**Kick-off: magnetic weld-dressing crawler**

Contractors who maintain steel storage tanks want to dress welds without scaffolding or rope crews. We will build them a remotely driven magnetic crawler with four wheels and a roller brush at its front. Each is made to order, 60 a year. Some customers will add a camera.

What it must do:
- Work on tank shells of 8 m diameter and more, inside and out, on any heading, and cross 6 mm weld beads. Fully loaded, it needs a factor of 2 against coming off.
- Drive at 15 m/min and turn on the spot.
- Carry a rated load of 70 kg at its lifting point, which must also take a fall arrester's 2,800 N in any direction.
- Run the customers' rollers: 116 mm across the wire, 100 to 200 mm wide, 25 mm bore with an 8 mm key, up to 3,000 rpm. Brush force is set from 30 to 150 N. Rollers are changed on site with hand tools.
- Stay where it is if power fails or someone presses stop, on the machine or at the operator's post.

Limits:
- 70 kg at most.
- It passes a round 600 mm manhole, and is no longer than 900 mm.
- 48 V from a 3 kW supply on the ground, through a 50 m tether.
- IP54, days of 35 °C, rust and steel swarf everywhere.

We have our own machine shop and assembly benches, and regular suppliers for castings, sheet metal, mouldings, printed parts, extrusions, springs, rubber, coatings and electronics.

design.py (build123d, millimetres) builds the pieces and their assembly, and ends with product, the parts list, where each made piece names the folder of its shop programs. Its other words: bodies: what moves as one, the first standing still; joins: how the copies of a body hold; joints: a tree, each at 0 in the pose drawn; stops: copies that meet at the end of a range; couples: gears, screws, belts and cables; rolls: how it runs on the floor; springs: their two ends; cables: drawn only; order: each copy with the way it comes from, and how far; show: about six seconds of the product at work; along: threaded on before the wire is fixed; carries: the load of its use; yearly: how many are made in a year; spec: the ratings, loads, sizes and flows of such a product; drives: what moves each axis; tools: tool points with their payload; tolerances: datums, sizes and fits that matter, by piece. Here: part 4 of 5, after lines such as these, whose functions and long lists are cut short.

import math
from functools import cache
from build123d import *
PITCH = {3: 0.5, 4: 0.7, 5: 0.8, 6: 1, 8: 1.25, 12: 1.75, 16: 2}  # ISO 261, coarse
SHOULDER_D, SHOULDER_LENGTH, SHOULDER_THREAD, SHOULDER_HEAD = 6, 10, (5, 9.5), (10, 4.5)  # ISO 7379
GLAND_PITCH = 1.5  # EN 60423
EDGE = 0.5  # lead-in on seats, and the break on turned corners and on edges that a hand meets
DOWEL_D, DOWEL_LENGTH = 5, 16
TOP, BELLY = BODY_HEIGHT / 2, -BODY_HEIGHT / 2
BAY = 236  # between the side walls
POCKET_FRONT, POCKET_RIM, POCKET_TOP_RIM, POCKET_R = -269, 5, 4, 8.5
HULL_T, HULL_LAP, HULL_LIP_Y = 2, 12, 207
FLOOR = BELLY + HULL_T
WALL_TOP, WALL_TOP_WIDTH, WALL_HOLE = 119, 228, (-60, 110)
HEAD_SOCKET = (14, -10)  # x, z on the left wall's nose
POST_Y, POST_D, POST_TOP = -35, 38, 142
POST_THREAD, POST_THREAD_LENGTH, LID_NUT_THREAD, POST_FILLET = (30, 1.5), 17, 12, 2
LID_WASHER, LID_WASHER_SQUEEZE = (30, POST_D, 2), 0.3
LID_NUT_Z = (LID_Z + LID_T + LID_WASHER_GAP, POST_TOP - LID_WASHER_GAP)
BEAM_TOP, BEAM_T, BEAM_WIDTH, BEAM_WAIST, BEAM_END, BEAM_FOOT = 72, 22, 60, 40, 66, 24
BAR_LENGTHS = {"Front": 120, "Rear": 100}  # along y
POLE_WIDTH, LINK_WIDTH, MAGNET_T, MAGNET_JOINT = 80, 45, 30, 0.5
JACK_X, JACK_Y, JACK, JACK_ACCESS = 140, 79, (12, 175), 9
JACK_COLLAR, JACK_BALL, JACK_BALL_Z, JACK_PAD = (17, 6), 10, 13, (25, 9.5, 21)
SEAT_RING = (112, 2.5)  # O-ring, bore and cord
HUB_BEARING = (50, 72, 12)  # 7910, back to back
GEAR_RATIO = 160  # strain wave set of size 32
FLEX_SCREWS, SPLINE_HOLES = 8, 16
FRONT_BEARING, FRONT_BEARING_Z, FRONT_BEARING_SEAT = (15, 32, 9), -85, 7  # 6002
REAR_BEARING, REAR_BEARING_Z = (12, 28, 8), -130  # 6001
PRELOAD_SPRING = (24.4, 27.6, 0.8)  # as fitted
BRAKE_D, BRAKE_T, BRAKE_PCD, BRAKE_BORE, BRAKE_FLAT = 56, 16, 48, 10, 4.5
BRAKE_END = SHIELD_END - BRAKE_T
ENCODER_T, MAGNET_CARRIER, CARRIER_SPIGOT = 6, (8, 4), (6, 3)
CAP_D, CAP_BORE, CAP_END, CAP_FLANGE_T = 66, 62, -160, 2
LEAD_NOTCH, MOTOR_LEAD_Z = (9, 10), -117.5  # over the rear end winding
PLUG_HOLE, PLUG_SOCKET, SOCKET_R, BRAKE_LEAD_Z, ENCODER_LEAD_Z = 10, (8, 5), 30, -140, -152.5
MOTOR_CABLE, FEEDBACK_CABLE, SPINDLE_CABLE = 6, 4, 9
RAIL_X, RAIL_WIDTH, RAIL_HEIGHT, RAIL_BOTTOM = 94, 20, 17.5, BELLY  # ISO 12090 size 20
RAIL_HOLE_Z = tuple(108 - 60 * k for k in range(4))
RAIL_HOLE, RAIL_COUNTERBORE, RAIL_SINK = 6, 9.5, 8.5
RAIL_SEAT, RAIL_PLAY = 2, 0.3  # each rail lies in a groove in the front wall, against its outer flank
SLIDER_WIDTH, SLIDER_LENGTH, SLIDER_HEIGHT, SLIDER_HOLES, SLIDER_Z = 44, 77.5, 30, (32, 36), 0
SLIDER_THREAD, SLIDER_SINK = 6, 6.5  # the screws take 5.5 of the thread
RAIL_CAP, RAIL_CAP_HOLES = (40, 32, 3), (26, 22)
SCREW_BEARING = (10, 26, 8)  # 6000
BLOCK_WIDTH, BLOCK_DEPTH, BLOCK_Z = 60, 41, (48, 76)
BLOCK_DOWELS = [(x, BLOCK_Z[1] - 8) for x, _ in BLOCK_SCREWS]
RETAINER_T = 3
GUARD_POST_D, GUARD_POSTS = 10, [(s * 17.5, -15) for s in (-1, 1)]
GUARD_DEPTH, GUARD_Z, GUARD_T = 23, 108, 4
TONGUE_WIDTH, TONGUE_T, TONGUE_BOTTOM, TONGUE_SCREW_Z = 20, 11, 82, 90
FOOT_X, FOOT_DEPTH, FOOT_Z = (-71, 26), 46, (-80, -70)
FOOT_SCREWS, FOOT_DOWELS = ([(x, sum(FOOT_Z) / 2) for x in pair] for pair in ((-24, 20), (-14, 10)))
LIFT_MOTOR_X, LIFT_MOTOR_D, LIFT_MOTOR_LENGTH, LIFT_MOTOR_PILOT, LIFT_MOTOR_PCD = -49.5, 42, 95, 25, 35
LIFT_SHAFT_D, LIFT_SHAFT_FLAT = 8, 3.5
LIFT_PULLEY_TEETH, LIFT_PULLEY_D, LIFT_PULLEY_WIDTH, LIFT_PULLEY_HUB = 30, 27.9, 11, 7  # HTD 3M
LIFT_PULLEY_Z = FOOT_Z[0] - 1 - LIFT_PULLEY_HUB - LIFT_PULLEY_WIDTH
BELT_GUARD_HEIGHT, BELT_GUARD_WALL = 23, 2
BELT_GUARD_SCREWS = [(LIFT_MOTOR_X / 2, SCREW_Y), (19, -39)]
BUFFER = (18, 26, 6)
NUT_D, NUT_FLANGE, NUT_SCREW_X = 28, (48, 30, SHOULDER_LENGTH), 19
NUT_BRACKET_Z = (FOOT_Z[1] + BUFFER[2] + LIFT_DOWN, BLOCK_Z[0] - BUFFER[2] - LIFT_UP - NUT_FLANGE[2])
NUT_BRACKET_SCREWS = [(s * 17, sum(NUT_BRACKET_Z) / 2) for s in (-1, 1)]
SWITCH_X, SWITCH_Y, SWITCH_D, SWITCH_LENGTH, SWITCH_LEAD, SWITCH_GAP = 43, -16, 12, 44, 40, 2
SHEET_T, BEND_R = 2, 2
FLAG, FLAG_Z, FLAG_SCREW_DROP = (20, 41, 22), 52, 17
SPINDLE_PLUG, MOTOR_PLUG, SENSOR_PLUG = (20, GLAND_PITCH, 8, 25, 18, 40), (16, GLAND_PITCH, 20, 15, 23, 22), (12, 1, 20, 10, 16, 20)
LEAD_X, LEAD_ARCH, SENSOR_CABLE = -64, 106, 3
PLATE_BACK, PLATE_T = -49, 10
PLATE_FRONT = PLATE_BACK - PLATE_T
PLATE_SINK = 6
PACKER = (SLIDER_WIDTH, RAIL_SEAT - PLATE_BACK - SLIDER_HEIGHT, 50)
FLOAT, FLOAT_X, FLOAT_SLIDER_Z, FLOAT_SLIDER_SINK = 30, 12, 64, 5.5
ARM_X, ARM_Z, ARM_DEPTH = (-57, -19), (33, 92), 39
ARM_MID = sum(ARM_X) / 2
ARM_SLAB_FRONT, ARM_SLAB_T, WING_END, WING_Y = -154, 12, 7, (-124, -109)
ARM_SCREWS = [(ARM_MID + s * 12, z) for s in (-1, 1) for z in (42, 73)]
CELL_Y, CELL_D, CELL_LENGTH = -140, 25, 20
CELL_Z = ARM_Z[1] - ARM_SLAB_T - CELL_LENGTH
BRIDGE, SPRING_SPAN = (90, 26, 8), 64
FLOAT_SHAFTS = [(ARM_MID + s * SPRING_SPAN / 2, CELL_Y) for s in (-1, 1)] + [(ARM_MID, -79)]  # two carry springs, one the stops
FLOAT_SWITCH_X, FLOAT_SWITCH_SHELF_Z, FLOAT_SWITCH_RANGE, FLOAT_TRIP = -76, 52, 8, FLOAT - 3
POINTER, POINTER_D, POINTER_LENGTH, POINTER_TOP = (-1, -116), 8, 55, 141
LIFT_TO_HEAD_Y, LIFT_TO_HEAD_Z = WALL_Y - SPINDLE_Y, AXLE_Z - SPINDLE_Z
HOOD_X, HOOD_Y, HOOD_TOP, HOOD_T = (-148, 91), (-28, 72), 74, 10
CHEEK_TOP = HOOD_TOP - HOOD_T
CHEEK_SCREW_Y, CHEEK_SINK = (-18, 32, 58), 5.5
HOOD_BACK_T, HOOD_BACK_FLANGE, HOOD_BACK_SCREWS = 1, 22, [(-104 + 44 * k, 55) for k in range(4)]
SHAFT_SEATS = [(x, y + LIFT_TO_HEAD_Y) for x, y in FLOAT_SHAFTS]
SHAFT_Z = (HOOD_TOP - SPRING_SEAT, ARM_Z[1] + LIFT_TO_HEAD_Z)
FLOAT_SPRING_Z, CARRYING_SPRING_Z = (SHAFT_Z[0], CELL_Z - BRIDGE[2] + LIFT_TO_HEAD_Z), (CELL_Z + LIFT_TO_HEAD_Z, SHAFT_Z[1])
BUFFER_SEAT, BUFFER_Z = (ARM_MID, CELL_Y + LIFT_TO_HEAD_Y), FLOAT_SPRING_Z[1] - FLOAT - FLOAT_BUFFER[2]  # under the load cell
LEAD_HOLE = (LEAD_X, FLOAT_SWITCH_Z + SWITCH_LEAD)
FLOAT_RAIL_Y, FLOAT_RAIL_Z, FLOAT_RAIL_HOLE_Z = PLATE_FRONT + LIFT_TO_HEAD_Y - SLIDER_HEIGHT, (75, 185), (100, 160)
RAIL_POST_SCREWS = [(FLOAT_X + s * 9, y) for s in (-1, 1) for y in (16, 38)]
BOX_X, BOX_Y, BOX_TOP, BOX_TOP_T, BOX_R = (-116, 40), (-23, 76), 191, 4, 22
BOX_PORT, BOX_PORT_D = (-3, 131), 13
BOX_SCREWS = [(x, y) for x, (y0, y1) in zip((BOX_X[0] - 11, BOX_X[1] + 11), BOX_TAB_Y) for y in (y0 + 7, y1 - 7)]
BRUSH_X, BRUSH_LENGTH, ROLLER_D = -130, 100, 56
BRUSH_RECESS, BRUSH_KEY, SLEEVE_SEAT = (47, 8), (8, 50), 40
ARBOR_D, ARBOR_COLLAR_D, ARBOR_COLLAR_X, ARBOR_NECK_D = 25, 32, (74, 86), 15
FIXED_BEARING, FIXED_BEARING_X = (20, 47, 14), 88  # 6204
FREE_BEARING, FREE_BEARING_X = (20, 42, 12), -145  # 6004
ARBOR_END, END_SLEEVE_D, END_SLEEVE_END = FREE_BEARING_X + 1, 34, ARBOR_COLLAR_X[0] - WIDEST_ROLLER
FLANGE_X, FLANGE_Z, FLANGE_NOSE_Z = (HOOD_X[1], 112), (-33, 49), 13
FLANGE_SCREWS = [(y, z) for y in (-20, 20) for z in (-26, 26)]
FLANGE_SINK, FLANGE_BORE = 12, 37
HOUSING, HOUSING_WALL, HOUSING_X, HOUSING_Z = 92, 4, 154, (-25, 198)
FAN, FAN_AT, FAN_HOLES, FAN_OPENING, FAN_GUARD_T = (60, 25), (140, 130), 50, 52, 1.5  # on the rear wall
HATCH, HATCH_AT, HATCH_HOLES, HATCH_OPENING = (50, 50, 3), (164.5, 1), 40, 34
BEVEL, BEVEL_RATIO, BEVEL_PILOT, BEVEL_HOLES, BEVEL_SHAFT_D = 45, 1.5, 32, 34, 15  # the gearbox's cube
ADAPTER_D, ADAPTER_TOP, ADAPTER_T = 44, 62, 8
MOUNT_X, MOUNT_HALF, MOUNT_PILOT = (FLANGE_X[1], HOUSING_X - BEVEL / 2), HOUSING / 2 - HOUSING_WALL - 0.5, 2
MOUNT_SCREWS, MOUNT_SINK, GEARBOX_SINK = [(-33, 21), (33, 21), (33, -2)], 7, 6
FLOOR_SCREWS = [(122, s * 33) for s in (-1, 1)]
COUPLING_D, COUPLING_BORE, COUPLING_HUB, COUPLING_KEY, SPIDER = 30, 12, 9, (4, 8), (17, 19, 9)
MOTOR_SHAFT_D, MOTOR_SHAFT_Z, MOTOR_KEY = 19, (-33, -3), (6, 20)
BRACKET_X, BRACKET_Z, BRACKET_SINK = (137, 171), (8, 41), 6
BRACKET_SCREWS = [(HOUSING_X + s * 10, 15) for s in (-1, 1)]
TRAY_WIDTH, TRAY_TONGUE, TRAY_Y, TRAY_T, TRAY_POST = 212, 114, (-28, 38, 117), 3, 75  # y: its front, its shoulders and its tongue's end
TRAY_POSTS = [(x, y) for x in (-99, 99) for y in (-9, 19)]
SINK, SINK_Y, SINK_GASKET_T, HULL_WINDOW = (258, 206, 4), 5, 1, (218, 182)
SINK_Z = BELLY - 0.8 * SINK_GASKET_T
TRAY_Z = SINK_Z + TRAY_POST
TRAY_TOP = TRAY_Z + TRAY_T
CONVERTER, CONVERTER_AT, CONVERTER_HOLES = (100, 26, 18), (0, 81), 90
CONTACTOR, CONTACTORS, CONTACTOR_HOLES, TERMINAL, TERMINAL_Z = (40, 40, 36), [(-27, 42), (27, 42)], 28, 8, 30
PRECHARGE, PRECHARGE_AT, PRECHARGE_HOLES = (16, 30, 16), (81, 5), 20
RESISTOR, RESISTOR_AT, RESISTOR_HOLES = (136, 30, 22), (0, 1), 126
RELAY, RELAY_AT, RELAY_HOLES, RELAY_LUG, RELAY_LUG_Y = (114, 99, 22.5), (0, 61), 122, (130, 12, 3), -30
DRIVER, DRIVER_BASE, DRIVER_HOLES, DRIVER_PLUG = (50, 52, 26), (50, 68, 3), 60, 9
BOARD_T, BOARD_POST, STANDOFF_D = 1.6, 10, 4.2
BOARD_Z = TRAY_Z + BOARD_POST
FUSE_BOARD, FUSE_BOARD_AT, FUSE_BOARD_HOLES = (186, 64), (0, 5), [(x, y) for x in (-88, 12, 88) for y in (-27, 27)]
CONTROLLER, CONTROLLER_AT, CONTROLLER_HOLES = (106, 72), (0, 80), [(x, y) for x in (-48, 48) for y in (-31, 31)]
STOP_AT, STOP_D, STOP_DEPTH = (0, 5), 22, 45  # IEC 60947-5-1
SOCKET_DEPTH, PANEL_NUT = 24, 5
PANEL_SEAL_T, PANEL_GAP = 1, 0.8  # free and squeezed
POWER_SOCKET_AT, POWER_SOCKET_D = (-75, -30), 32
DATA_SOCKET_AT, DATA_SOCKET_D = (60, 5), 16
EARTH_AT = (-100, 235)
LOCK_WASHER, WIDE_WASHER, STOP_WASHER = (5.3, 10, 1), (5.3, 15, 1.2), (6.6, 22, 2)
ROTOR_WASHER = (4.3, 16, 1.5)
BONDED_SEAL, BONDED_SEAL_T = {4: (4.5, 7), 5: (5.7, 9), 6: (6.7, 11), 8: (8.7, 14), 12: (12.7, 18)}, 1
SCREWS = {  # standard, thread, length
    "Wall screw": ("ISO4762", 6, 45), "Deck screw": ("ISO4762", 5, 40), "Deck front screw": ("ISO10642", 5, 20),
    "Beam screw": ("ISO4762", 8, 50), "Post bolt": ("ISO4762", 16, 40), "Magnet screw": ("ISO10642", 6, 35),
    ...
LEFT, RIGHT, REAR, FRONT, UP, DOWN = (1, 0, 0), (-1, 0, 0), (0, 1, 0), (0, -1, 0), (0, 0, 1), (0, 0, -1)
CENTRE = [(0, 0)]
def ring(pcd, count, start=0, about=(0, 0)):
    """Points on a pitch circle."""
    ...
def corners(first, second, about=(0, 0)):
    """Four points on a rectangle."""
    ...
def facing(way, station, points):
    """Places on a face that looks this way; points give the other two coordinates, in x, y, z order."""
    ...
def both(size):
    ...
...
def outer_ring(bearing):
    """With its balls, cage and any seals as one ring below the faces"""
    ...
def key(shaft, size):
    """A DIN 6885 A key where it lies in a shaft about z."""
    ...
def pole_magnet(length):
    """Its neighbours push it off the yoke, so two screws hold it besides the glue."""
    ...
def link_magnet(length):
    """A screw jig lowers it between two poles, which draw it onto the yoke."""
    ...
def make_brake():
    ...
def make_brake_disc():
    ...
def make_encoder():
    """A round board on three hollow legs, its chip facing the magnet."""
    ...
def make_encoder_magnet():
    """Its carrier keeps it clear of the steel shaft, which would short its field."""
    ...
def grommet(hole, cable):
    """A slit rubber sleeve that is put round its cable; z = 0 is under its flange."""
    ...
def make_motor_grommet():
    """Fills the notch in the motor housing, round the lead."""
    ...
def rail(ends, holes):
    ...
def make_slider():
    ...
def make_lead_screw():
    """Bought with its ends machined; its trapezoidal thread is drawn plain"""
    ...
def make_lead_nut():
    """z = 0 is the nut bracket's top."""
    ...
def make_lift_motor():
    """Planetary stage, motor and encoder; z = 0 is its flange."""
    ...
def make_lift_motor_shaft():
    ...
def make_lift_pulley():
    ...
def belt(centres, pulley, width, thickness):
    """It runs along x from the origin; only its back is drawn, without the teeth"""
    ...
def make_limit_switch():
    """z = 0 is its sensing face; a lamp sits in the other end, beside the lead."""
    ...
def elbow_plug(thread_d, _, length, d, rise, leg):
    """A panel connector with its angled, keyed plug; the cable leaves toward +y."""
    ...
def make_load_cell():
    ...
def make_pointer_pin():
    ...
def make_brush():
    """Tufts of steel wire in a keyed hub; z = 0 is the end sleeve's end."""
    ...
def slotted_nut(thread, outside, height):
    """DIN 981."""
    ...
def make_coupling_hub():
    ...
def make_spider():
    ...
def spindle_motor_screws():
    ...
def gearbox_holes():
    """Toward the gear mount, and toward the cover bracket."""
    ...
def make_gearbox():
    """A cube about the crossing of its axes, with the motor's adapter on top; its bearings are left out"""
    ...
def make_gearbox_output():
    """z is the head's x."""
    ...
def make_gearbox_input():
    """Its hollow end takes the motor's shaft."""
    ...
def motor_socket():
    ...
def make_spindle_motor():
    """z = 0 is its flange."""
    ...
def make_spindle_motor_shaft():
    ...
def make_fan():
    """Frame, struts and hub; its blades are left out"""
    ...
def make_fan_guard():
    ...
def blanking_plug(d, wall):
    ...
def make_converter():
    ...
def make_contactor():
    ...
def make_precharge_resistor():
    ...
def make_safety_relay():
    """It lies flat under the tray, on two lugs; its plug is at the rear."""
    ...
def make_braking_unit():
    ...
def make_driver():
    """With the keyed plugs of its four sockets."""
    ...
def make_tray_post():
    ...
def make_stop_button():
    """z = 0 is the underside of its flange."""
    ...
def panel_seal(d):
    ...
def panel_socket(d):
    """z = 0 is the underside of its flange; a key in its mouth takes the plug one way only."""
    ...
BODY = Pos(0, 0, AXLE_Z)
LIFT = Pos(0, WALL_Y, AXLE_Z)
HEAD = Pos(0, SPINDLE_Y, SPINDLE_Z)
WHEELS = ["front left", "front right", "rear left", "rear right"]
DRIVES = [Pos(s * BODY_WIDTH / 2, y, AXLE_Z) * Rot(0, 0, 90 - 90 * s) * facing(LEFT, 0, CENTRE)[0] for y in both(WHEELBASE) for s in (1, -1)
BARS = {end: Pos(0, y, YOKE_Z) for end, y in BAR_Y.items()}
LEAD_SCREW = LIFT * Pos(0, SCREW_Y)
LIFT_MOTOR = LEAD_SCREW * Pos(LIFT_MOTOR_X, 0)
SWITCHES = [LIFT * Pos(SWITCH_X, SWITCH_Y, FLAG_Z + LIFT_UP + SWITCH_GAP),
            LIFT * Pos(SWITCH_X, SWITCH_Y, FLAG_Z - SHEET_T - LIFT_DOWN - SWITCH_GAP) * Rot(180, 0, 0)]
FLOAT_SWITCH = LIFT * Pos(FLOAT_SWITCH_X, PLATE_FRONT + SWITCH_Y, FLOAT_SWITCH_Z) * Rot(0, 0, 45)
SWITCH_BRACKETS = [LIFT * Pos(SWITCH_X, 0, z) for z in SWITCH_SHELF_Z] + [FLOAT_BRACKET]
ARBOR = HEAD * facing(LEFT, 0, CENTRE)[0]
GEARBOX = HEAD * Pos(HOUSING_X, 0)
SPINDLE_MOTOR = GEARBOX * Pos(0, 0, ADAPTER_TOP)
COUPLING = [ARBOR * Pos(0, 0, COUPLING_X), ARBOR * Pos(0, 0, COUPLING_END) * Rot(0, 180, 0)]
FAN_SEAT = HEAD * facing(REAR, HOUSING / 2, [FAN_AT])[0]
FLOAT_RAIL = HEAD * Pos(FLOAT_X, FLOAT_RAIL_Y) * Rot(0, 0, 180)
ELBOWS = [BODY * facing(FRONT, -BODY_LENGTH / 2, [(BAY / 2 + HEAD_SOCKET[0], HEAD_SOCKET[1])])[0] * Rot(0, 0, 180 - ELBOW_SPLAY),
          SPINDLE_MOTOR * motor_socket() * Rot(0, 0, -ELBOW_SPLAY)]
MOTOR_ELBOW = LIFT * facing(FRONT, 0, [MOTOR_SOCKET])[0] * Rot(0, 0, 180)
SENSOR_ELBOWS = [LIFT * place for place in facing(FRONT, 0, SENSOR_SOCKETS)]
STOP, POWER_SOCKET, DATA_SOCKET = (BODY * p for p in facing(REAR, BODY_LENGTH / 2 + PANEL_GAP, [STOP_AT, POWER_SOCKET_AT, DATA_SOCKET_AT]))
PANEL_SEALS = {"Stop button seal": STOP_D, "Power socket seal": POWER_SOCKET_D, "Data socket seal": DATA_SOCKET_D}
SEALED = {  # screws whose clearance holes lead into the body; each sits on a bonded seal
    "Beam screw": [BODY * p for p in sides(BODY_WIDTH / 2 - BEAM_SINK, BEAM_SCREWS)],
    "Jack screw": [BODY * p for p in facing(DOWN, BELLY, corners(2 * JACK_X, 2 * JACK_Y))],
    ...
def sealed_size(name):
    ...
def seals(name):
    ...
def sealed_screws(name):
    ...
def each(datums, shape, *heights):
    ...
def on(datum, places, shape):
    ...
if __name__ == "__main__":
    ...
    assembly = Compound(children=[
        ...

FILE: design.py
        *each(DRIVES, outer_ring(FRONT_BEARING), FRONT_BEARING_Z),  # Front rotor bearing outer
        *each(DRIVES, inner_ring(FRONT_BEARING), FRONT_BEARING_Z),  # Front rotor bearing inner
        *each(DRIVES, outer_ring(REAR_BEARING), REAR_BEARING_Z),  # Rear rotor bearing outer
        *each(DRIVES, inner_ring(REAR_BEARING), REAR_BEARING_Z),  # Rear rotor bearing inner
        *each(DRIVES, round_part(*PRELOAD_SPRING), REAR_BEARING_Z - PRELOAD_SPRING[2]),  # Preload spring
        *each(DRIVES, make_end_shield()),  # End shield
        *each(DRIVES, make_brake()),  # Brake
        *each(DRIVES, make_brake_disc()),  # Brake disc
        *each(DRIVES, make_encoder_magnet()),  # Encoder magnet
        *each(DRIVES, make_encoder()),  # Encoder
        *screws("Brake screw", facing(DOWN, BRAKE_END - ENCODER_T, ring(BRAKE_PCD, 3, 30)), DRIVES),  # Brake screw
        *each(DRIVES, make_encoder_cap()),  # Encoder cap
        *screws("Cap screw", facing(DOWN, REAR_BEARING_Z - CAP_FLANGE_T, cap_screws()), DRIVES),  # Cap screw
        *each(DRIVES, make_motor_grommet()),  # Motor grommet
        *[drive * place * grommet(PLUG_HOLE, FEEDBACK_CABLE) for drive in DRIVES for place in cap_holes()],  # Cap grommet

        *[LIFT * Pos(x, RAIL_SEAT) * rail((RAIL_BOTTOM, WALL_TOP), RAIL_HOLE_Z) for x in both(2 * RAIL_X)],  # Rail
        *screws("Rail screw", facing(FRONT, RAIL_SEAT + RAIL_SINK - RAIL_HEIGHT, [(x, z) for x in both(2 * RAIL_X) for z in RAIL_HOLE_Z]), [LIFT]),  # Rail screw
        *[LIFT * Pos(x, RAIL_SEAT, SLIDER_Z) * make_slider() for x in both(2 * RAIL_X)],  # Slider
        *[LIFT * Pos(x, 0, WALL_TOP) * make_rail_cap() for x in both(2 * RAIL_X)],  # Rail cap
        *screws("Rail cap screw", facing(UP, WALL_TOP + RAIL_CAP[2], [p for x in both(2 * RAIL_X) for p in rail_cap_holes(x)[2:]]), [LIFT]),  # Rail cap screw
        *on(LIFT, facing(REAR, -DOWEL_LENGTH / 2, BLOCK_DOWELS + FOOT_DOWELS), round_part(0, DOWEL_D, DOWEL_LENGTH, EDGE)),  # Lift dowel
        LIFT * make_lift_block(),  # Lift block-1
        *seals("Block screw"),  # Block screw seal
        *sealed_screws("Block screw"),  # Block screw
        *each([LEAD_SCREW], outer_ring(SCREW_BEARING), BLOCK_Z[1] - 2 * SCREW_BEARING[2], BLOCK_Z[1] - SCREW_BEARING[2], FOOT_Z[0]),  # Screw bearing outer
        *each([LEAD_SCREW], inner_ring(SCREW_BEARING), BLOCK_Z[1] - 2 * SCREW_BEARING[2], BLOCK_Z[1] - SCREW_BEARING[2], FOOT_Z[0]),  # Screw bearing inner
        LEAD_SCREW * make_lead_screw(),  # Lead screw-1
        LEAD_SCREW * Pos(0, 0, BLOCK_Z[1]) * slotted_nut(SCREW_BEARING[0], 18, 4),  # Screw lock nut-1
        LIFT * Pos(0, 0, BLOCK_Z[1]) * make_bearing_retainer(),  # Bearing retainer-1
        *on(LIFT, facing(UP, BLOCK_Z[1] + RETAINER_T, GUARD_POSTS), make_guard_post()),  # Guard post
        LIFT * Pos(0, 0, GUARD_Z) * make_screw_guard(),  # Screw guard-1
        *on(LIFT, facing(UP, GUARD_Z + GUARD_T, GUARD_POSTS), round_part(*WIDE_WASHER)),  # Guard washer
        *screws("Guard screw", facing(UP, GUARD_Z + GUARD_T + WIDE_WASHER[2], GUARD_POSTS), [LIFT]),  # Guard screw
        *screws("Tongue screw", facing(FRONT, -TONGUE_T, [(0, TONGUE_SCREW_Z)]), [LIFT]),  # Tongue screw
        *each([LEAD_SCREW], make_lift_buffer(), BLOCK_Z[0] - BUFFER[2], FOOT_Z[1]),  # Lift buffer
        LIFT * Pos(0, 0, FOOT_Z[0]) * make_foot_plate(),  # Foot plate-1
        *seals("Foot screw"),  # Foot screw seal
        *sealed_screws("Foot screw"),  # Foot screw
        LIFT_MOTOR * Pos(0, 0, FOOT_Z[1]) * make_lift_motor(),  # Lift motor-1
        LIFT_MOTOR * Pos(0, 0, FOOT_Z[1]) * make_lift_motor_shaft(),  # Lift motor shaft-1
        *screws("Lift motor screw", facing(DOWN, FOOT_Z[0], lift_motor_screws()), [LIFT]),  # Lift motor screw
        *each([LEAD_SCREW, LIFT_MOTOR], make_lift_pulley(), LIFT_PULLEY_Z),  # Lift pulley
        *screws("Set screw", facing(FRONT, -LIFT_SHAFT_FLAT - SCREWS["Set screw"][2], [(0, LIFT_PULLEY_Z + LIFT_PULLEY_WIDTH + LIFT_PULLEY_HUB / 2)]), [LEAD_SCREW, LIFT_MOTOR]),  # Set screw
        LIFT_MOTOR * Pos(0, 0, LIFT_PULLEY_Z + LIFT_PULLEY_WIDTH / 2) * belt(-LIFT_MOTOR_X, LIFT_PULLEY_D, 9, 1.3),  # Lift belt-1

        LIFT * Pos(0, 0, FOOT_Z[0]) * make_belt_guard(),  # Belt guard-1
        *screws("Belt guard screw", facing(DOWN, FOOT_Z[0] - BELT_GUARD_HEIGHT, BELT_GUARD_SCREWS), [LIFT]),  # Belt guard screw
        *each(SWITCH_BRACKETS, make_switch_bracket()),  # Switch bracket
        *screws("Switch screw", facing(FRONT, -SHEET_T, switch_screws(0, [0])), SWITCH_BRACKETS),  # Switch screw
        *each(SWITCHES, make_limit_switch()),  # Limit switch
        *[bracket * Pos(0, SWITCH_Y, z) * nut(SWITCH_D, 18, 6) for bracket in SWITCH_BRACKETS for z in (0, -SHEET_T - 6)],  # Switch nut
        MOTOR_ELBOW * elbow_plug(*MOTOR_PLUG),  # Lift motor plug-1
        *each(SENSOR_ELBOWS, elbow_plug(*SENSOR_PLUG)),  # Sensor plug

        LEAD_SCREW * Pos(0, 0, NUT_BRACKET_Z[1]) * make_lead_nut(),  # Lead nut-1
        LIFT * make_nut_bracket(),  # Nut bracket-1
        *on(LIFT, facing(UP, NUT_BRACKET_Z[1] + NUT_FLANGE[2], nut_screws()), make_shoulder_screw()),  # Nut screw
        *[LIFT * Pos(x, PLATE_BACK + PACKER[1] / 2, SLIDER_Z) * make_packer() for x in both(2 * RAIL_X)],  # Packer
        LIFT * Pos(0, PLATE_BACK) * make_carriage_plate(),  # Carriage plate-1
        *screws("Slider screw", facing(FRONT, PLATE_FRONT + SLIDER_SINK, slider_screws()), [LIFT]),  # Slider screw
        *screws("Nut bracket screw", facing(FRONT, PLATE_FRONT + PLATE_SINK, NUT_BRACKET_SCREWS), [LIFT]),  # Nut bracket screw
        LIFT * Pos(SWITCH_X, PLATE_BACK, FLAG_Z) * make_flag(),  # Flag-1
        *screws("Flag screw", facing(REAR, PLATE_BACK + SHEET_T, flag_screws()), [LIFT]),  # Flag screw
        LIFT * make_float_arm(),  # Float arm-1
        *screws("Arm screw", facing(REAR, PLATE_BACK - PLATE_SINK, ARM_SCREWS), [LIFT]),  # Arm screw
        FLOAT_RAIL * Pos(0, 0, FLOAT_SLIDER_Z + LIFT_TO_HEAD_Z) * make_slider(),  # Float slider-1
        *screws("Float slider screw", facing(REAR, PLATE_BACK - FLOAT_SLIDER_SINK, float_slider_screws()), [LIFT]),  # Float slider screw
        LIFT * Pos(ARM_MID, CELL_Y, CELL_Z) * make_load_cell(),  # Load cell-1
        *screws("Cell screw", facing(UP, ARM_Z[1] - PLATE_SINK, [(ARM_MID, CELL_Y)]), [LIFT]),  # Cell screw
        LIFT * Pos(ARM_MID, CELL_Y, CELL_Z - BRIDGE[2]) * make_spring_bridge(),  # Spring bridge-1
        *screws("Bridge screw", facing(DOWN, CELL_Z - BRIDGE[2], [(ARM_MID, CELL_Y)]), [LIFT]),  # Bridge screw
        LIFT * Pos(*POINTER, POINTER_TOP - POINTER_LENGTH) * make_pointer_pin(),  # Pointer pin-1
        *screws("Pointer screw", facing(DOWN, ARM_Z[1] - ARM_SLAB_T, [POINTER]), [LIFT]),  # Pointer screw
        FLOAT_SWITCH * make_limit_switch(),  # Float switch-1
        LIFT * facing(REAR, PLATE_BACK, [LEAD_HOLE])[0] * grommet(PLUG_HOLE, 2 * SENSOR_CABLE),  # Lead grommet-1

        HEAD * Pos(0, 0, HOOD_TOP) * make_hood_top(),  # Hood top-1
        HEAD * Pos(FLOAT_X, 0) * make_rail_post(),  # Rail post-1
        *screws("Rail post screw", facing(DOWN, CHEEK_TOP, RAIL_POST_SCREWS), [HEAD]),  # Rail post screw
        FLOAT_RAIL * rail(FLOAT_RAIL_Z, FLOAT_RAIL_HOLE_Z),  # Float rail-1
        *screws("Float rail screw", facing(FRONT, RAIL_SINK - RAIL_HEIGHT, [(0, z) for z in FLOAT_RAIL_HOLE_Z]), [FLOAT_RAIL]),  # Float rail screw
        *on(HEAD, facing(UP, FLOAT_SPRING_Z[0], SHAFT_SEATS[:2]), make_float_spring()),  # Float spring
        *on(HEAD, facing(UP, CARRYING_SPRING_Z[0], SHAFT_SEATS[:2]), make_carrying_spring()),  # Carrying spring
        *on(HEAD, facing(UP, SHAFT_Z[0], SHAFT_SEATS), make_float_shaft()),  # Float shaft
        *screws("Shaft screw", facing(DOWN, CHEEK_TOP, SHAFT_SEATS + [BUFFER_SEAT]), [HEAD]),  # Shaft screw
        HEAD * Pos(*BUFFER_SEAT, SHAFT_Z[0]) * make_buffer_post(),  # Buffer post-1
        HEAD * Pos(*BUFFER_SEAT, BUFFER_Z) * make_float_buffer(),  # Float buffer-1
        *on(LIFT, facing(UP, ARM_Z[1], FLOAT_SHAFTS), round_part(*STOP_WASHER)),  # Stop washer
        *screws("Stop screw", facing(UP, ARM_Z[1] + STOP_WASHER[2], FLOAT_SHAFTS), [LIFT]),  # Stop screw
        HEAD * Pos(cheek_middles()[0], 0) * make_idle_cheek(),  # Idle cheek-1
        HEAD * Pos(cheek_middles()[1], 0) * make_drive_cheek(),  # Drive cheek-1
        *screws("Cheek screw", facing(UP, HOOD_TOP - CHEEK_SINK, cheek_screws()), [HEAD]),  # Cheek screw
        *on(HEAD, facing(UP, HOOD_TOP - CHEEK_SINK, shoulder_screws()), make_shoulder_screw()),  # Cheek shoulder screw
        HEAD * make_hood_back(),  # Hood back-1
        *screws("Hood back screw", facing(DOWN, CHEEK_TOP - HOOD_BACK_T, HOOD_BACK_SCREWS), [HEAD]),  # Hood back screw
        HEAD * Pos(0, 0, HOOD_TOP) * make_box_wall(),  # Box wall-1
        HEAD * Pos(0, 0, BOX_TOP) * make_box_top(),  # Box top-1
        HEAD * facing(LEFT, BOX_X[1], [BOX_PORT])[0] * blanking_plug(BOX_PORT_D, SHEET_T),  # Box plug-1
        *screws("Box screw", facing(UP, HOOD_TOP + SHEET_T, BOX_SCREWS), [HEAD]),  # Box screw
        ARBOR * make_arbor(),  # Arbor-1
        ARBOR * Pos(0, 0, BRUSH_X) * make_brush(),  # Brush-1
        ARBOR * Pos(0, 0, BRUSH_X + BRUSH_LENGTH / 2) * key(ARBOR_D, BRUSH_KEY),  # Brush key-1
        ARBOR * make_end_sleeve(),  # End sleeve-1
        ARBOR * Pos(0, 0, END_SLEEVE_END) * make_recess_ring(),  # Recess ring-1
        ARBOR * Pos(0, 0, BRUSH_X + BRUSH_LENGTH) * make_sleeve(),  # Sleeve-1
        ARBOR * Pos(0, 0, FIXED_BEARING_X) * outer_ring(FIXED_BEARING),  # Fixed bearing outer-1
        ARBOR * Pos(0, 0, FIXED_BEARING_X) * inner_ring(FIXED_BEARING),  # Fixed bearing inner-1
        ARBOR * Pos(0, 0, FREE_BEARING_X) * outer_ring(FREE_BEARING),  # Floating bearing outer-1
        ARBOR * Pos(0, 0, FREE_BEARING_X) * inner_ring(FREE_BEARING),  # Floating bearing inner-1
        ARBOR * Pos(0, 0, FREE_BEARING_X - STOP_WASHER[2]) * round_part(*STOP_WASHER),  # Arbor washer-1
        *screws("Arbor screw", facing(DOWN, FREE_BEARING_X - STOP_WASHER[2], CENTRE), [ARBOR]),  # Arbor screw
        HEAD * Pos(FLANGE_X[0], 0) * make_bearing_flange(),  # Bearing flange-1
        *screws("Flange screw", facing(LEFT, FLANGE_X[1] - FLANGE_SINK, FLANGE_SCREWS), [HEAD]),  # Flange screw
        *each(COUPLING, make_coupling_hub()),  # Coupling hub
        COUPLING[0] * Pos(0, 0, COUPLING_HUB) * make_spider(),  # Spider-1
        *[hub * Pos(0, 0, z / 2) * key(COUPLING_BORE, COUPLING_KEY) for hub, z in zip(COUPLING, (COUPLING_KEY[1], COUPLING_HUB))],  # Coupling key
        COUPLING[0] * Pos(0, 0, COUPLING_HUB) * round_part(*ROTOR_WASHER),  # Coupling washer-1
        *screws("Coupling screw", facing(UP, COUPLING_HUB + ROTOR_WASHER[2], CENTRE), COUPLING[:1]),  # Coupling screw
        HEAD * Pos(MOUNT_X[0], 0) * make_gear_mount(),  # Gear mount-1
        *screws("Mount screw", facing(LEFT, MOUNT_X[1] - MOUNT_SINK, MOUNT_SCREWS), [HEAD]),  # Mount screw
        GEARBOX * make_gearbox(),  # Gearbox-1
        ARBOR * make_gearbox_output(),  # Gearbox output-1
        GEARBOX * make_gearbox_input(),  # Gearbox input-1
        *screws("Gearbox screw", facing(RIGHT, MOUNT_X[0] + GEARBOX_SINK, gearbox_screws()), [HEAD]),  # Gearbox screw
        SPINDLE_MOTOR * make_spindle_motor(),  # Spindle motor-1
        SPINDLE_MOTOR * make_spindle_motor_shaft(),  # Spindle motor shaft-1
        SPINDLE_MOTOR * Pos(0, 0, sum(MOTOR_SHAFT_Z) / 2) * key(MOTOR_SHAFT_D, MOTOR_KEY),  # Motor key-1
        *screws("Spindle motor screw", facing(DOWN, -ADAPTER_T, spindle_motor_screws()), [SPINDLE_MOTOR]),  # Spindle motor screw
        HEAD * make_cover_bracket(),  # Cover bracket-1
        *screws("Bracket screw", facing(FRONT, HOUSING_WALL - HOUSING / 2 + BRACKET_SINK, BRACKET_SCREWS), [HEAD]),  # Bracket screw
        HEAD * Pos(HOUSING_X, 0) * make_housing_tube(),  # Housing tube-1
        HEAD * Pos(HOUSING_X, 0, HOUSING_Z[1]) * make_housing_top(),  # Housing top-1
        FAN_SEAT * make_fan(),  # Fan-1
        FAN_SEAT * Pos(0, 0, FAN[1]) * make_fan_guard(),  # Fan guard-1
        *screws("Fan screw", facing(REAR, HOUSING / 2 + FAN[1] + FAN_GUARD_T, fan_screws()), [HEAD]),  # Fan screw
        HEAD * Pos(*HATCH_AT, HOUSING_Z[1]) * make_hatch(),  # Hatch-1
        *screws("Hatch screw", facing(UP, HOUSING_Z[1] + HATCH[2], hatch_screws()), [HEAD]),  # Hatch screw
        *on(HEAD, cover_screws(), round_part(*WIDE_WASHER)),  # Cover washer
        *screws("Cover screw", cover_screws(WIDE_WASHER[2]), [HEAD]),  # Cover screw
        HEAD * Pos(HOUSING_X, 0, HOUSING_Z[0]) * make_housing_floor(),  # Housing floor-1
        *screws("Floor screw", facing(DOWN, HOUSING_Z[0], FLOOR_SCREWS), [HEAD]),  # Floor screw
        *each(ELBOWS, elbow_plug(*SPINDLE_PLUG)),  # Elbow plug
        BODY * Pos(BAY / 2, 0) * facing(REAR, POCKET_FRONT, [HEAD_SOCKET])[0] * grommet(SPINDLE_PLUG[0] - GLAND_PITCH, SPINDLE_CABLE),  # Wall grommet-1

        BODY * Pos(0, 0, SINK_Z) * make_heat_sink(),  # Heat sink-1
        BODY * Pos(0, 0, SINK_Z) * make_sink_gasket(),  # Sink gasket-1
        *on(BODY, facing(UP, FLOOR, sink_nuts()), make_clinch_nut()),  # Sink nut
        *screws("Sink screw", facing(DOWN, SINK_Z - SINK[2], sink_screws()), [BODY]),  # Sink screw
        BODY * Pos(*CONVERTER_AT, SINK_Z) * make_converter(),  # Converter-1
        *on(BODY, facing(UP, SINK_Z, CONTACTORS), make_contactor()),  # Contactor
        BODY * Pos(*PRECHARGE_AT, SINK_Z) * make_precharge_resistor(),  # Precharge resistor-1
        BODY * Pos(*RESISTOR_AT, SINK_Z) * make_braking_unit(),  # Braking unit-1
        *seals("Unit screw"),  # Unit screw seal
        *sealed_screws("Unit screw"),  # Unit screw
        *on(BODY, facing(UP, SINK_Z, TRAY_POSTS), make_tray_post()),  # Tray post
        *seals("Post screw"),  # Post screw seal
        *sealed_screws("Post screw"),  # Post screw
        BODY * Pos(0, 0, TRAY_Z) * make_tray(),  # Tray-1
        *screws("Tray screw", facing(UP, TRAY_TOP, TRAY_POSTS), [BODY]),  # Tray screw
        BODY * Pos(*RELAY_AT, TRAY_Z) * make_safety_relay(),  # Safety relay-1
        *screws("Relay screw", facing(DOWN, TRAY_Z - RELAY_LUG[2], relay_screws()), [BODY]),  # Relay screw
        *on(BODY, drivers()[:4], make_driver()),  # Wheel driver
        BODY * drivers()[4] * make_driver(),  # Lift driver-1
        BODY * drivers()[5] * make_driver(),  # Spindle driver-1
        *screws("Driver screw", facing(UP, SINK_Z + DRIVER_BASE[2], driver_screws()), [BODY]),  # Driver screw
        *on(BODY, facing(UP, TRAY_Z, board_posts()), round_part(3, STANDOFF_D, BOARD_POST)),  # Board standoff
        BODY * Pos(*FUSE_BOARD_AT, BOARD_Z) * make_fuse_board(),  # Fuse board-1
        BODY * Pos(*CONTROLLER_AT, BOARD_Z) * make_controller_board(),  # Controller board-1
        *screws("Board screw", facing(UP, BOARD_Z + BOARD_T, board_posts()), [BODY]),  # Board screw
        STOP * make_stop_button(),  # Stop button-1
        STOP * Pos(0, 0, -PANEL_GAP) * panel_seal(STOP_D),  # Stop button seal-1
        STOP * Pos(0, 0, -PANEL_GAP - HULL_T - PANEL_NUT) * nut(STOP_D, STOP_D + 6, PANEL_NUT),  # Stop button nut-1
        POWER_SOCKET * panel_socket(POWER_SOCKET_D),  # Power socket-1
        POWER_SOCKET * Pos(0, 0, -PANEL_GAP) * panel_seal(POWER_SOCKET_D),  # Power socket seal-1
        POWER_SOCKET * Pos(0, 0, -PANEL_GAP - HULL_T - PANEL_NUT) * nut(POWER_SOCKET_D, POWER_SOCKET_D + 6, PANEL_NUT),  # Power socket nut-1
        DATA_SOCKET * panel_socket(DATA_SOCKET_D),  # Data socket-1
        DATA_SOCKET * Pos(0, 0, -PANEL_GAP) * panel_seal(DATA_SOCKET_D),  # Data socket seal-1
        DATA_SOCKET * Pos(0, 0, -PANEL_GAP - HULL_T - PANEL_NUT) * nut(DATA_SOCKET_D, DATA_SOCKET_D + 6, PANEL_NUT),  # Data socket nut-1
        BODY * Pos(*EARTH_AT, BELLY) * round_part(0, 5, 16, EDGE),  # Earth stud-1
        BODY * Pos(*EARTH_AT, FLOOR) * round_part(*BONDED_SEAL[5], BONDED_SEAL_T),  # Earth stud seal-1
        BODY * Pos(*EARTH_AT, FLOOR + BONDED_SEAL_T) * round_part(*LOCK_WASHER),  # Earth washer-1
        BODY * Pos(*EARTH_AT, FLOOR + BONDED_SEAL_T + LOCK_WASHER[2]) * nut(5, 8, 4.7),  # Earth nut-1
    ])


# ================================================================ what it is made of
ALUMINIUM, SHEET, STEEL, ALLOY, STAINLESS = "aluminium 6061-T6", "aluminium 5052-H32", "mild steel S235", "alloy steel 42CrMo4", "stainless steel 304"
CHARCOAL, GREY, BLACK, SILVER, BRIGHT = "#46464a anodised", "#58585b anodised", "#343436 anodised", "#8e8e8e anodised", "aluminium"
GREY_PAINT, ORANGE = "#58585b paint", "#ff7f1a paint"
BLACK_ZINC, BLACK_NICKEL = "#2c2c2e zinc steel", "#2c2c2e nickel steel"
MADE = {
    (ALUMINIUM, CHARCOAL): ["Left side wall", "Right side wall", "Front wall", "Front deck", "Foot plate", "Nut bracket", "Packer", "Carriage plate",
                            "Float arm", "Spring bridge", "Float shaft", "Rail post", "Gear mount", "Cover bracket", "Crossbeam",
                            "Magnet rib", "Buffer post"],
    (ALUMINIUM, GREY): ["Rail cap", "Hood top", "Idle cheek", "Drive cheek"],
    (ALUMINIUM, GREY_PAINT): ["Housing tube", "Housing top", "Hatch"],
    (ALUMINIUM, BLACK): ["Rim", "Bearing housing", "Motor housing", "End shield", "Encoder cap"],
    ("aluminium 6063-T6", BLACK): ["Heat sink"],
    (ALUMINIUM, BRIGHT): ["Lift block", "Screw guard", "Guard post", "Bearing flange"],
    (ALUMINIUM, SILVER): ["Sleeve", "Recess ring", "Bearing spacer", "Outer spacer"],
    (ALUMINIUM, ORANGE): ["Lid bar", "Lid rib"],
    (SHEET, ORANGE): ["Lid"],
    (SHEET, CHARCOAL): ["Hull", "Switch bracket", "Yoke shim"],
    (SHEET, GREY_PAINT): ["Box wall", "Box top", "Housing floor"],
    (SHEET, BRIGHT): ["Tray"],
    (STEEL, "zinc steel"): ["Front yoke", "Rear yoke", "Flag"],
    (ALLOY, BLACK_ZINC): ["Anchor post", "Lid nut", "Arbor", "End sleeve"],
    (ALLOY, BLACK_NICKEL): ["Hub shaft"],
    (ALLOY, "blackened steel"): ["Rotor shaft", "Clamp ring"],
    (STAINLESS, "stainless steel"): ["Front magnet cover", "Rear magnet cover", "Hood back", "Bearing retainer"],
    ("spring steel", "steel"): ["Float spring", "Carrying spring"],
    ("rubber NR", "#38383a rubber"): ["Tyre"],
    ("rubber EPDM", "black rubber"): ["Lift buffer", "Float buffer"],
    ("silicone", "grey rubber"): ["Sink gasket"],
    ("foam", "black foam"): ["Lid gasket"],
    ("PA12", "black plastic"): ["Belt guard", "Front magnet cage", "Rear magnet cage"],
    ("FR4", "green plastic"): ["Fuse board", "Controller board"],
}


def thread(male, d, pitch, start, end):
    return {"male": male, "d": d, "pitch": pitch, "from": list(start), "to": list(end)}


def axial(male, d, pitch, z):
    return [thread(male, d, pitch, (0, 0, z[0]), (0, 0, z[1]))]


def tapped(places, size, depth):
    return [thread(False, size, PITCH[size], p.position, (p * Pos(0, 0, -depth)).position) for p in places]


def bought(name, finish="steel", grams=None, **more):
    return {"bought": name, "finish": finish, **({"grams": grams} if grams else {}), **more}


def bearing_rings(name, series, sizes, grams, kind="sealed ball bearing {}-2RS C3"):
    what = kind.format(series) + ", {} x {} x {}".format(*sizes)
    return {f"{name} {ring_name}": bought(what, grams=round(grams * share)) for ring_name, share in (("inner", 0.35), ("outer", 0.65))}


GEAR_SET = f"strain wave reducer, component set with Oldham hub, size 32, {GEAR_RATIO}:1, 178 N m, 484 peak, 281 highest mean"
WHEEL_MOTOR = "frameless servo motor 48 V 600 W, 1.9 N m, 5.7 peak, 76 x 32, rotor on an aluminium hub"
WHEEL_BRAKE = "spring-applied holding brake 24 V 7 W, 1.3 N m, 56 x 16"
LEAD_SCREW_SET = "lead screw Tr16x4, self-locking, with machined ends and bronze flange nut"
GEARMOTOR = "brushless servo motor 48 V 60 W with encoder and 14:1 gearhead, 2 N m at 225 rpm"
BRUSH_MOTOR = "brushless motor 48 V 1 kW, 80 x 120, 2.4 N m at 4000 rpm, 4500 rpm at most, IP65, with Hall sensors and PTC"
BEVEL_GEARBOX = f"spiral bevel gearbox, size {BEVEL}, {BEVEL_RATIO}:1, 6 N m, sealed, with motor adapter"
JAW_COUPLING = "jaw coupling 30 x 27, 12 N m, steel hubs, bores 12 with keyways"
JACK_FOOT = "stainless levelling foot M{} x {} with hexagon socket, and ball-jointed pad {}".format(*JACK, JACK_PAD[0])
MAGNET_BLOCK = "neodymium block magnet N50H, 120 deg C, {} x {} x {}, nickel and epoxy coated, magnetised through the {}"
MAGNET_DENSITY = 0.0075  # g/mm3
SHOULDER_SCREW = bought("shoulder screw ISO 7379 6 x 10, M5", "blackened steel", 6,
                        threads=axial(True, 5, PITCH[5], (-SHOULDER_LENGTH, -SHOULDER_LENGTH - SHOULDER_THREAD[1])))
BRIGHT_SCREWS = ["Rail screw", "Guard screw", "Tongue screw", "Magnet screw", "Yoke screw", "Magnet cover screw"]

PIECES = {name: {"folder": name.lower().replace(" ", "_"), "material": material, "finish": finish}
          for (material, finish), names in MADE.items() for name in names}
PIECES |= {name: bought(f"{standard} M{size}x{length}", "stainless steel" if name in BRIGHT_SCREWS else BLACK_ZINC)
           for name, (standard, size, length) in SCREWS.items()}
PIECES["Anchor post"]["threads"] = axial(True, *POST_THREAD, (POST_TOP - BEAM_TOP - POST_THREAD_LENGTH, POST_TOP - BEAM_TOP))
PIECES["Lid nut"]["threads"] = axial(False, *POST_THREAD, (LID_NUT_Z[1] - LID_NUT_THREAD, LID_NUT_Z[1]))
PIECES |= {
    "Lid washer": bought("flat sealing washer {} x {} x {}".format(*LID_WASHER), "black rubber", 1, material="rubber NBR"),
    "Drive O-ring": bought("ORING {}x{}".format(*SEAT_RING), "black rubber"),
    **{f"{name} seal": bought(f"bonded seal washer M{sealed_size(name)}, steel with NBR lip", "zinc steel") for name in SEALED},
    "Lifting eye": bought("swivel lifting eye M16, 1.1 t in any direction", "chrome", 330, material=ALLOY, threads=axial(True, 16, 2, (0, -24))),
    **dict.fromkeys(("Wall dowel", "Post dowel", "Lift dowel", "Yoke dowel"), bought(f"ISO2338 {DOWEL_D}x{DOWEL_LENGTH}")),
    **dict.fromkeys(("Nut screw", "Cheek shoulder screw"), SHOULDER_SCREW),
    "Pointer pin": bought(f"hardened pin ISO 8735 {POINTER_D} x {POINTER_LENGTH}, tapped M5", "chrome", 20, threads=tapped(facing(DOWN, 0, CENTRE), 5, 8)),

    **{f"{end} {kind} magnet": bought(MAGNET_BLOCK.format(length, width, MAGNET_T, how), "nickel", round(shape(length).volume * MAGNET_DENSITY))
       for end, length in BAR_LENGTHS.items()
       for kind, width, how, shape in (("pole", POLE_WIDTH, f"{MAGNET_T}, two countersunk holes", pole_magnet), ("link", LINK_WIDTH, LINK_WIDTH, link_magnet))},
    "Jack screw": bought(JACK_FOOT, "stainless steel", 140, threads=axial(True, JACK[0], PITCH[JACK[0]], (0, -JACK[1]))),
    "Jack pad": bought(JACK_FOOT, "stainless steel", 30),
    **bearing_rings("Hub bearing", 7910, HUB_BEARING, 130, "angular contact ball bearing {} A5, matched, greased"),
    **bearing_rings("Front rotor bearing", 6002, FRONT_BEARING, 30),
    **bearing_rings("Rear rotor bearing", 6001, REAR_BEARING, 22),
    **bearing_rings("Screw bearing", 6000, SCREW_BEARING, 19),
    **bearing_rings("Fixed bearing", 6204, FIXED_BEARING, 106),
    **bearing_rings("Floating bearing", 6004, FREE_BEARING, 69),
    "Inner shim": bought("bearing shim 50 x 56, 0.3 to 0.9 thick in steps of 0.025", grams=2),
    "Outer shim": bought("bearing shim 66 x 72, 0.3 to 0.9 thick in steps of 0.025", grams=2),
    "Circlip": bought("retaining clip DIN 472 72 x 2.5", "blackened steel", 18, material="spring steel", flexible=True),
    "Lip seal": bought("rotary shaft seal DIN 3760 55 x 72 x 8", "black rubber", 19, material="rubber NBR"),
    "Flexspline": bought(GEAR_SET, grams=130),
    "Circular spline": bought(GEAR_SET, grams=430),
    "Wave generator": bought(GEAR_SET, grams=330),
    "Wave key": bought("parallel key DIN 6885 A 4 x 4 x 12"),
    "Rotor end washer": bought("shaft end washer 4.3 x 16 x 1.5"),
    "Wheel stator": bought(WHEEL_MOTOR, "copper", 440),
    "Wheel rotor": bought(WHEEL_MOTOR, "nickel", 230),
    "Brake": bought(WHEEL_BRAKE, "zinc steel", 200),
    "Brake disc": bought(WHEEL_BRAKE, grams=20),
    "Encoder": bought("magnetic encoder board 5 V, 14 bit, on-axis", "green plastic", 14),
    "Encoder magnet": bought("diametric encoder magnet in an aluminium carrier, 8 x 4, spigot 6", BRIGHT, 1),
    "Preload spring": bought("bearing preload wave spring for 28, free height 2.2, 40 N as fitted", grams=1, material="spring steel", flexible=True),
    **{name: bought(f"slit sleeve grommet for a {hole:g} mm hole and {cable:g} mm cable", "black rubber", 1, material="rubber CR") for name, hole, cable in (
        ("Cap grommet", PLUG_HOLE, FEEDBACK_CABLE), ("Wall grommet", SPINDLE_PLUG[0] - GLAND_PITCH, SPINDLE_CABLE))},
    "Lead grommet": bought(f"slit strain relief grommet for a {PLUG_HOLE} mm hole and two {SENSOR_CABLE} mm cables", "black rubber", 1, material="rubber CR"),
    "Motor grommet": bought(f"slit edge grommet for a {LEAD_NOTCH[0]} mm notch and {MOTOR_CABLE} mm cable", "black rubber", 1, material="rubber CR"),
    "Rail": bought("profile rail HGR20, 213 long", "stainless steel", 470),
    "Float rail": bought("profile rail HGR20, 110 long", "stainless steel", 243),
    **dict.fromkeys(("Slider", "Float slider"), bought("ball slider HGH20CA with wipers", grams=300,
                                                       threads=tapped(facing(FRONT, -SLIDER_HEIGHT, corners(*SLIDER_HOLES)), 5, SLIDER_THREAD))),
    "Lead screw": bought(LEAD_SCREW_SET, grams=210, threads=axial(True, SCREW_BEARING[0], 0.75, (BLOCK_Z[1] - 1, BLOCK_Z[1] + 7))),
    "Lead nut": bought(LEAD_SCREW_SET, "bronze", 130),
    "Screw lock nut": bought("slotted lock nut KM0, M10x0.75, with locking insert", grams=4, threads=axial(False, SCREW_BEARING[0], 0.75, (0, 4))),
    "Guard washer": bought("washer ISO 7093 5.3 x 15 x 1.2", "stainless steel"),
    "Cover washer": bought("washer ISO 7093 5.3 x 15 x 1.2", "stainless steel"),
    "Lift motor": bought(GEARMOTOR, "black paint", 560, threads=tapped(facing(DOWN, 0, ring(LIFT_MOTOR_PCD, 4, 45)), 4, 8)),
    "Lift motor shaft": bought(GEARMOTOR, grams=40),
    "Lift pulley": bought("toothed pulley HTD 3M, 30 teeth, bore 8", BRIGHT, 22,
                          threads=tapped(facing(FRONT, -9, [(0, LIFT_PULLEY_WIDTH + LIFT_PULLEY_HUB / 2)]), 4, 5)),
    "Lift belt": bought("toothed belt HTD 189-3M-9", "black rubber", 5, material="rubber CR"),
    "Limit switch": bought("inductive proximity switch M12x1, 24 V 10 mA, 4 mm range, side lead", "#4a4a4a plastic", 25, threads=axial(True, SWITCH_D, 1, (0, SWITCH_LENGTH - 8))),
    "Float switch": bought(f"inductive proximity switch M12x1, 24 V 10 mA, break contact, {FLOAT_SWITCH_RANGE} mm range on all metals, side lead", "#4a4a4a plastic", 25,
                           threads=axial(True, SWITCH_D, 1, (0, SWITCH_LENGTH - 8))),
    "Switch nut": bought("ISO4035 M12x1", "blackened steel"),
    **{name: bought(what, "#2a2a2a plastic", grams, threads=axial(True, *sizes[:2], (0, -sizes[2]))) for name, what, grams, sizes in (
        ("Lift motor plug", "hybrid bulkhead connector M12 with angled keyed plug, 4 x 6 A + 4 signal, IP67", 45, MOTOR_PLUG),
        ("Sensor plug", "bulkhead connector M8 with angled keyed plug, 8 poles, IP67", 18, SENSOR_PLUG),
        ("Elbow plug", "hybrid panel connector M23 with angled keyed plug, 3 x 30 A + 9 signal, IP67", 110, SPINDLE_PLUG))},
    "Load cell": bought("load cell 1 kN, 350 ohm bridge on 3.3 V, M6 both ends, 25 x 20, sealed IP67", "stainless steel", 55,
                        threads=tapped(facing(DOWN, 0, CENTRE) + facing(UP, CELL_LENGTH, CENTRE), 6, 8)),
    **dict.fromkeys(("Stop washer", "Arbor washer"), bought("washer ISO 7094 6.6 x 22 x 2", "stainless steel")),
    "Box plug": bought("blanking plug for a 13 mm hole", "#141414 rubber", 1, material="TPE"),
    "Brush": bought("tufted steel wire roller brush 116 x 100, bore 25 with keyway, 4500 rpm", "#a2a2a2 paint", 520),
    "Brush key": bought("parallel key DIN 6885 A 8 x 7 x 50"),
    "Coupling hub": bought(JAW_COUPLING, grams=50),
    "Spider": bought(JAW_COUPLING, "red plastic", 3, material="TPU"),
    "Coupling key": bought("parallel key DIN 6885 A 4 x 4 x 8"),
    "Coupling washer": bought("shaft end washer 4.3 x 16 x 1.5"),
    "Gearbox": bought(BEVEL_GEARBOX, BRIGHT, 450, threads=tapped(gearbox_holes(), 4, 8)),
    "Gearbox output": bought(BEVEL_GEARBOX, grams=90),
    "Gearbox input": bought(BEVEL_GEARBOX, grams=160),
    "Motor key": bought("parallel key DIN 6885 A 6 x 6 x 20"),
    "Spindle motor": bought(BRUSH_MOTOR, "black paint", 1800, threads=tapped(facing(DOWN, 0, spindle_motor_screws()), 5, 10)
                            + [thread(False, *SPINDLE_PLUG[:2], motor_socket().position, (motor_socket() * Pos(0, 0, -SPINDLE_PLUG[2] - 2)).position)]),
    "Spindle motor shaft": bought(BRUSH_MOTOR, grams=500),
    "Fan": bought("fan 24 V 5 W, 60 x 25, 19 l/s, 170 Pa, IP68", "black plastic", 90),
    "Fan guard": bought("finger guard for a 60 mm fan", "black plastic", 5),
    "Converter": bought("DC converter, 36 to 60 V in, 24 V 4 A out, 94%, fused, baseplate cooled", BRIGHT, 110,
                        threads=tapped(facing(DOWN, 0, [(x, 0) for x in both(CONVERTER_HOLES)]), 4, 9)),
    "Contactor": bought("DC contactor 48 V 80 A with mirror contact, coil 24 V 3 W", "black plastic", 130,
                        threads=tapped(facing(DOWN, 0, [(0, y) for y in both(CONTACTOR_HOLES)]), 4, 9)),
    "Precharge resistor": bought("resistor 47 ohm 25 W in an aluminium case", "gold", 16, threads=tapped(facing(DOWN, 0, [(0, y) for y in both(PRECHARGE_HOLES)]), 4, 9)),
    "Safety relay": bought("safety relay 24 V 2 W, two channels, monitored reset, three safety contacts 6 A, to 70 deg C", "yellow plastic", 180),
    "Sink nut": bought("CLINCH M4", "zinc steel"),
    "Braking unit": bought("braking chopper with resistor, 54 V, 200 W", "gold", 190, threads=tapped(facing(DOWN, 0, [(x, 0) for x in both(RESISTOR_HOLES)]), 4, 9)),
    "Tray post": bought("hexagon spacer M4 x 75, tapped both ends", BRIGHT, 10, threads=tapped(facing(DOWN, 0, CENTRE) + facing(UP, TRAY_POST, CENTRE), 4, 10)),
    **{name: bought(f"{what}, baseplate to 85 deg C", "#27406b paint", 130) for name, what in (
        ("Wheel driver", "servo driver 48 V, 20 A, 40 A peak, CAN, STO, 24 V logic and brake supply inputs"),
        ("Lift driver", "servo driver 48 V, 3 A, 6 A peak, CAN, STO, with a limit switch input"),
        ("Spindle driver", "brushless motor driver 48 V, 25 A, limited to 30 A, CAN, STO, with PTC input, fan output and electric braking"))},
    "Board standoff": bought(f"STANDOFF M3x{BOARD_POST}", "zinc steel"),
    "Stop button": bought("emergency stop button 22 mm, two break contacts 24 V 2 A, IP65", "red plastic", 45, threads=axial(True, STOP_D, 1, (0, -14))),
    "Stop button nut": bought("panel nut M22x1", "black plastic", 4, threads=axial(False, STOP_D, 1, (0, PANEL_NUT))),
    "Power socket": bought("tether power inlet, keyed, 2 poles and earth, 60 V 80 A, IP67", "nickel", 140, threads=axial(True, POWER_SOCKET_D, 1.5, (0, -14))),
    "Power socket nut": bought("panel nut M32x1.5", "nickel", 18, threads=axial(False, POWER_SOCKET_D, 1.5, (0, PANEL_NUT))),
    "Data socket": bought("tether data socket M12, keyed, 12 poles, IP67", "nickel", 25, threads=axial(True, DATA_SOCKET_D, 1.5, (0, -14))),
    "Data socket nut": bought("panel nut M16x1.5", "nickel", 6, threads=axial(False, DATA_SOCKET_D, 1.5, (0, PANEL_NUT))),
    **{name: bought(f"flat sealing washer {d} x {d + 7} x {PANEL_SEAL_T}", "black rubber", 0.5, material="rubber NBR") for name, d in PANEL_SEALS.items()},
    "Earth stud": bought("STUD M5x16", "stainless steel"),
    "Earth stud seal": bought("bonded seal washer M5, steel with NBR lip", "zinc steel"),
    "Earth washer": bought("serrated lock washer DIN 6798 A 5.3", "stainless steel", 0.3),
    "Earth nut": bought("ISO4032 M5", "stainless steel"),
}


# ================================================================ bodies, joins and joints
def some(name, count=1, group=0):
    """That many copies of a piece; group counts drives or yokes."""
    return [f"{name}-{group * count + k + 1}" for k in range(count)]


def singles(*names, group=0):
    return [f"{name}-{group + 1}" for name in names]


def spot(datum, *point):
    return list((datum * Pos(*point)).position)


def heading(datum):
    return [round(v) for v in Plane(datum).z_dir]


def bearing_joins(name, number, housing, shaft, outer="glue"):
    """The turning ring is pressed; the standing one is bonded with retaining compound, which leaves the bearing its clearance."""
    return [[f"{name} outer-{number}", housing, outer], [f"{name} inner-{number}", shaft, "press"]]


WHEEL_PEAK = 400  # N m
BODIES = {"frame": ["Right side wall-1"]}
JOINS, JOINTS, COUPLES, MOTORS = [], [], [], []
for k, wheel in enumerate(WHEELS):
    n, axis = k + 1, {"at": spot(DRIVES[k], 0, 0, 0), "axis": list(LEFT)}
    BODIES[f"{wheel} wheel"] = (singles("Rim", "Tyre", "Hub shaft", "Inner shim", "Bearing spacer", "Clamp ring", "Flexspline", group=k)
                                + some("Wheel screw", 6, k) + some("Flexspline screw", FLEX_SCREWS, k) + some("Hub bearing inner", 2, k))
    BODIES[f"{wheel} rotor"] = singles("Rotor shaft", "Wheel rotor", "Wave generator", "Wave key", "Rotor end washer", "Wave screw", "Brake disc",
                                       "Encoder magnet", "Front rotor bearing inner", "Rear rotor bearing inner", group=k)
    JOINS += [[f"Tyre-{n}", f"Rim-{n}", "overmould"], [f"Lip seal-{n}", f"Bearing housing-{n}", "press"], [f"Circlip-{n}", f"Bearing housing-{n}", "clamp"],
              [f"Wheel stator-{n}", f"Motor housing-{n}", "glue"], [f"Wheel rotor-{n}", f"Rotor shaft-{n}", "glue"], [f"Encoder magnet-{n}", f"Rotor shaft-{n}", "glue"],
              *bearing_joins("Hub bearing", 2 * k + 1, f"Bearing housing-{n}", f"Hub shaft-{n}", "press"),
              *bearing_joins("Hub bearing", 2 * k + 2, f"Bearing housing-{n}", f"Hub shaft-{n}", "press"),
              *bearing_joins("Front rotor bearing", n, f"Motor housing-{n}", f"Rotor shaft-{n}"),
              [f"Rear rotor bearing inner-{n}", f"Rotor shaft-{n}", "press"],
              [f"Motor grommet-{n}", f"Motor housing-{n}", "glue"], *[[seal, f"Encoder cap-{n}", "glue"] for seal in some("Cap grommet", 2, k)]]
    JOINTS += [{"name": f"{wheel} {part}", "type": "hinge", "on": "frame", "moves": f"{wheel} {part}", **axis} for part in ("wheel", "rotor")]
    COUPLES.append({"follows": f"{wheel} rotor", "drive": f"{wheel} wheel", "ratio": -GEAR_RATIO, "between": [f"Wave generator-{n}", f"Flexspline-{n}"], "unit": True})
    # The gear set rates the drive; the driver limits its peak. The controller turns on the spot at a fifth of full speed.
    MOTORS.append({"joint": f"{wheel} wheel", "by": [f"Wheel stator-{n}", f"Wheel rotor-{n}"], "rated": 178, "peak": WHEEL_PEAK, "speed": 96, "brake": True})

BODIES |= {
    "lead screw": singles("Lead screw", "Screw lock nut", "Lift pulley", "Set screw") + some("Screw bearing inner", 3),
    "lift motor": ["Lift motor shaft-1", "Lift pulley-2", "Set screw-2"],
    "carriage": (singles("Carriage plate", "Lead nut", "Nut bracket", "Flag", "Float arm", "Float slider", "Load cell", "Cell screw", "Spring bridge",
                         "Bridge screw", "Pointer pin", "Pointer screw", "Float switch", "Lead grommet")
                 + ["Switch bracket-3"] + some("Switch screw", 2, 2) + some("Switch nut", 2, 2)
                 + [c for name in ("Slider", "Packer", "Nut screw", "Nut bracket screw", "Flag screw") for c in some(name, 2)]
                 + some("Slider screw", 8) + some("Arm screw", 4) + some("Float slider screw", 4)),
    "head": (singles("Hood top", "Rail post", "Float rail", "Float buffer", "Idle cheek", "Drive cheek", "Hood back", "Box wall", "Box top", "Box plug",
                     "Fixed bearing outer", "Floating bearing outer", "Bearing flange", "Gear mount", "Gearbox", "Spindle motor", "Cover bracket",
                     "Housing tube", "Housing top", "Fan", "Fan guard", "Hatch", "Housing floor", "Buffer post") + ["Elbow plug-2"]
             + [c for name in ("Float spring", "Carrying spring", "Float rail screw", "Cheek screw", "Bracket screw", "Floor screw") for c in some(name, 2)]
             + [c for name in ("Float shaft", "Stop washer", "Stop screw", "Mount screw", "Cover washer", "Cover screw") for c in some(name, 3)]
             + [c for name in ("Rail post screw", "Cheek shoulder screw", "Hood back screw", "Box screw", "Flange screw", "Gearbox screw",
                               "Spindle motor screw", "Fan screw", "Hatch screw", "Shaft screw") for c in some(name, 4)]),
    "spindle": (singles("Arbor", "Brush", "Brush key", "End sleeve", "Recess ring", "Sleeve", "Fixed bearing inner", "Floating bearing inner", "Arbor washer", "Arbor screw",
                        "Coupling washer", "Coupling screw", "Spider", "Gearbox output") + some("Coupling hub", 2) + some("Coupling key", 2)),
    "spindle motor": singles("Spindle motor shaft", "Motor key", "Gearbox input"),
}
JOINS += [
    *[[bar, "Lid-1", "weld"] for bar in some("Lid bar", 2) + some("Lid rib", 2)],  # TIG stitches
    ["Box top-1", "Box wall-1", "weld"], ["Housing top-1", "Housing tube-1", "weld"],  # TIG, ground flush
    *[[part, wall, "glue"] for part in singles("Hull", "Front wall", "Front deck") for wall in singles("Left side wall", "Right side wall")],
    *[[part, "Front wall-1", "glue"] for part in singles("Hull", "Front deck")],
    ["Lid gasket-1", "Lid-1", "glue"], ["Lift buffer-1", "Lift block-1", "glue"], ["Lift buffer-2", "Foot plate-1", "glue"],
    ["Float buffer-1", "Buffer post-1", "glue"], ["Lead grommet-1", "Carriage plate-1", "glue"],
    *[[magnet, part, "glue"] for k, end in enumerate(BARS) for magnet in some(f"{end} pole magnet", 3) + some(f"{end} link magnet", 2)
      for part in [f"{end} yoke-1", *some("Magnet rib", 2, k)]],
    *[[dowel, f"{end} yoke-1", "press"] for k, end in enumerate(BARS) for dowel in some("Yoke dowel", 2, k)],
    *[[dowel, "Front wall-1", "press"] for dowel in some("Wall dowel", 4) + some("Lift dowel", 4)], ["Post dowel-1", "Crossbeam-1", "press"],
    *[[post, "Tray-1", "press"] for post in some("Board standoff", len(board_posts()))],
    *[[part, "Hull-1", "press"] for part in some("Sink nut", len(sink_nuts()))],
    ["Earth stud-1", "Hull-1", "press"], ["Box plug-1", "Box wall-1", "snap"],
    ["Wall grommet-1", "Left side wall-1", "glue"],
    *bearing_joins("Screw bearing", 1, "Lift block-1", "Lead screw-1"), *bearing_joins("Screw bearing", 2, "Lift block-1", "Lead screw-1"),
    ["Screw bearing inner-3", "Lead screw-1", "press"],
    *bearing_joins("Fixed bearing", 1, "Bearing flange-1", "Arbor-1"), ["Floating bearing inner-1", "End sleeve-1", "press"],
]
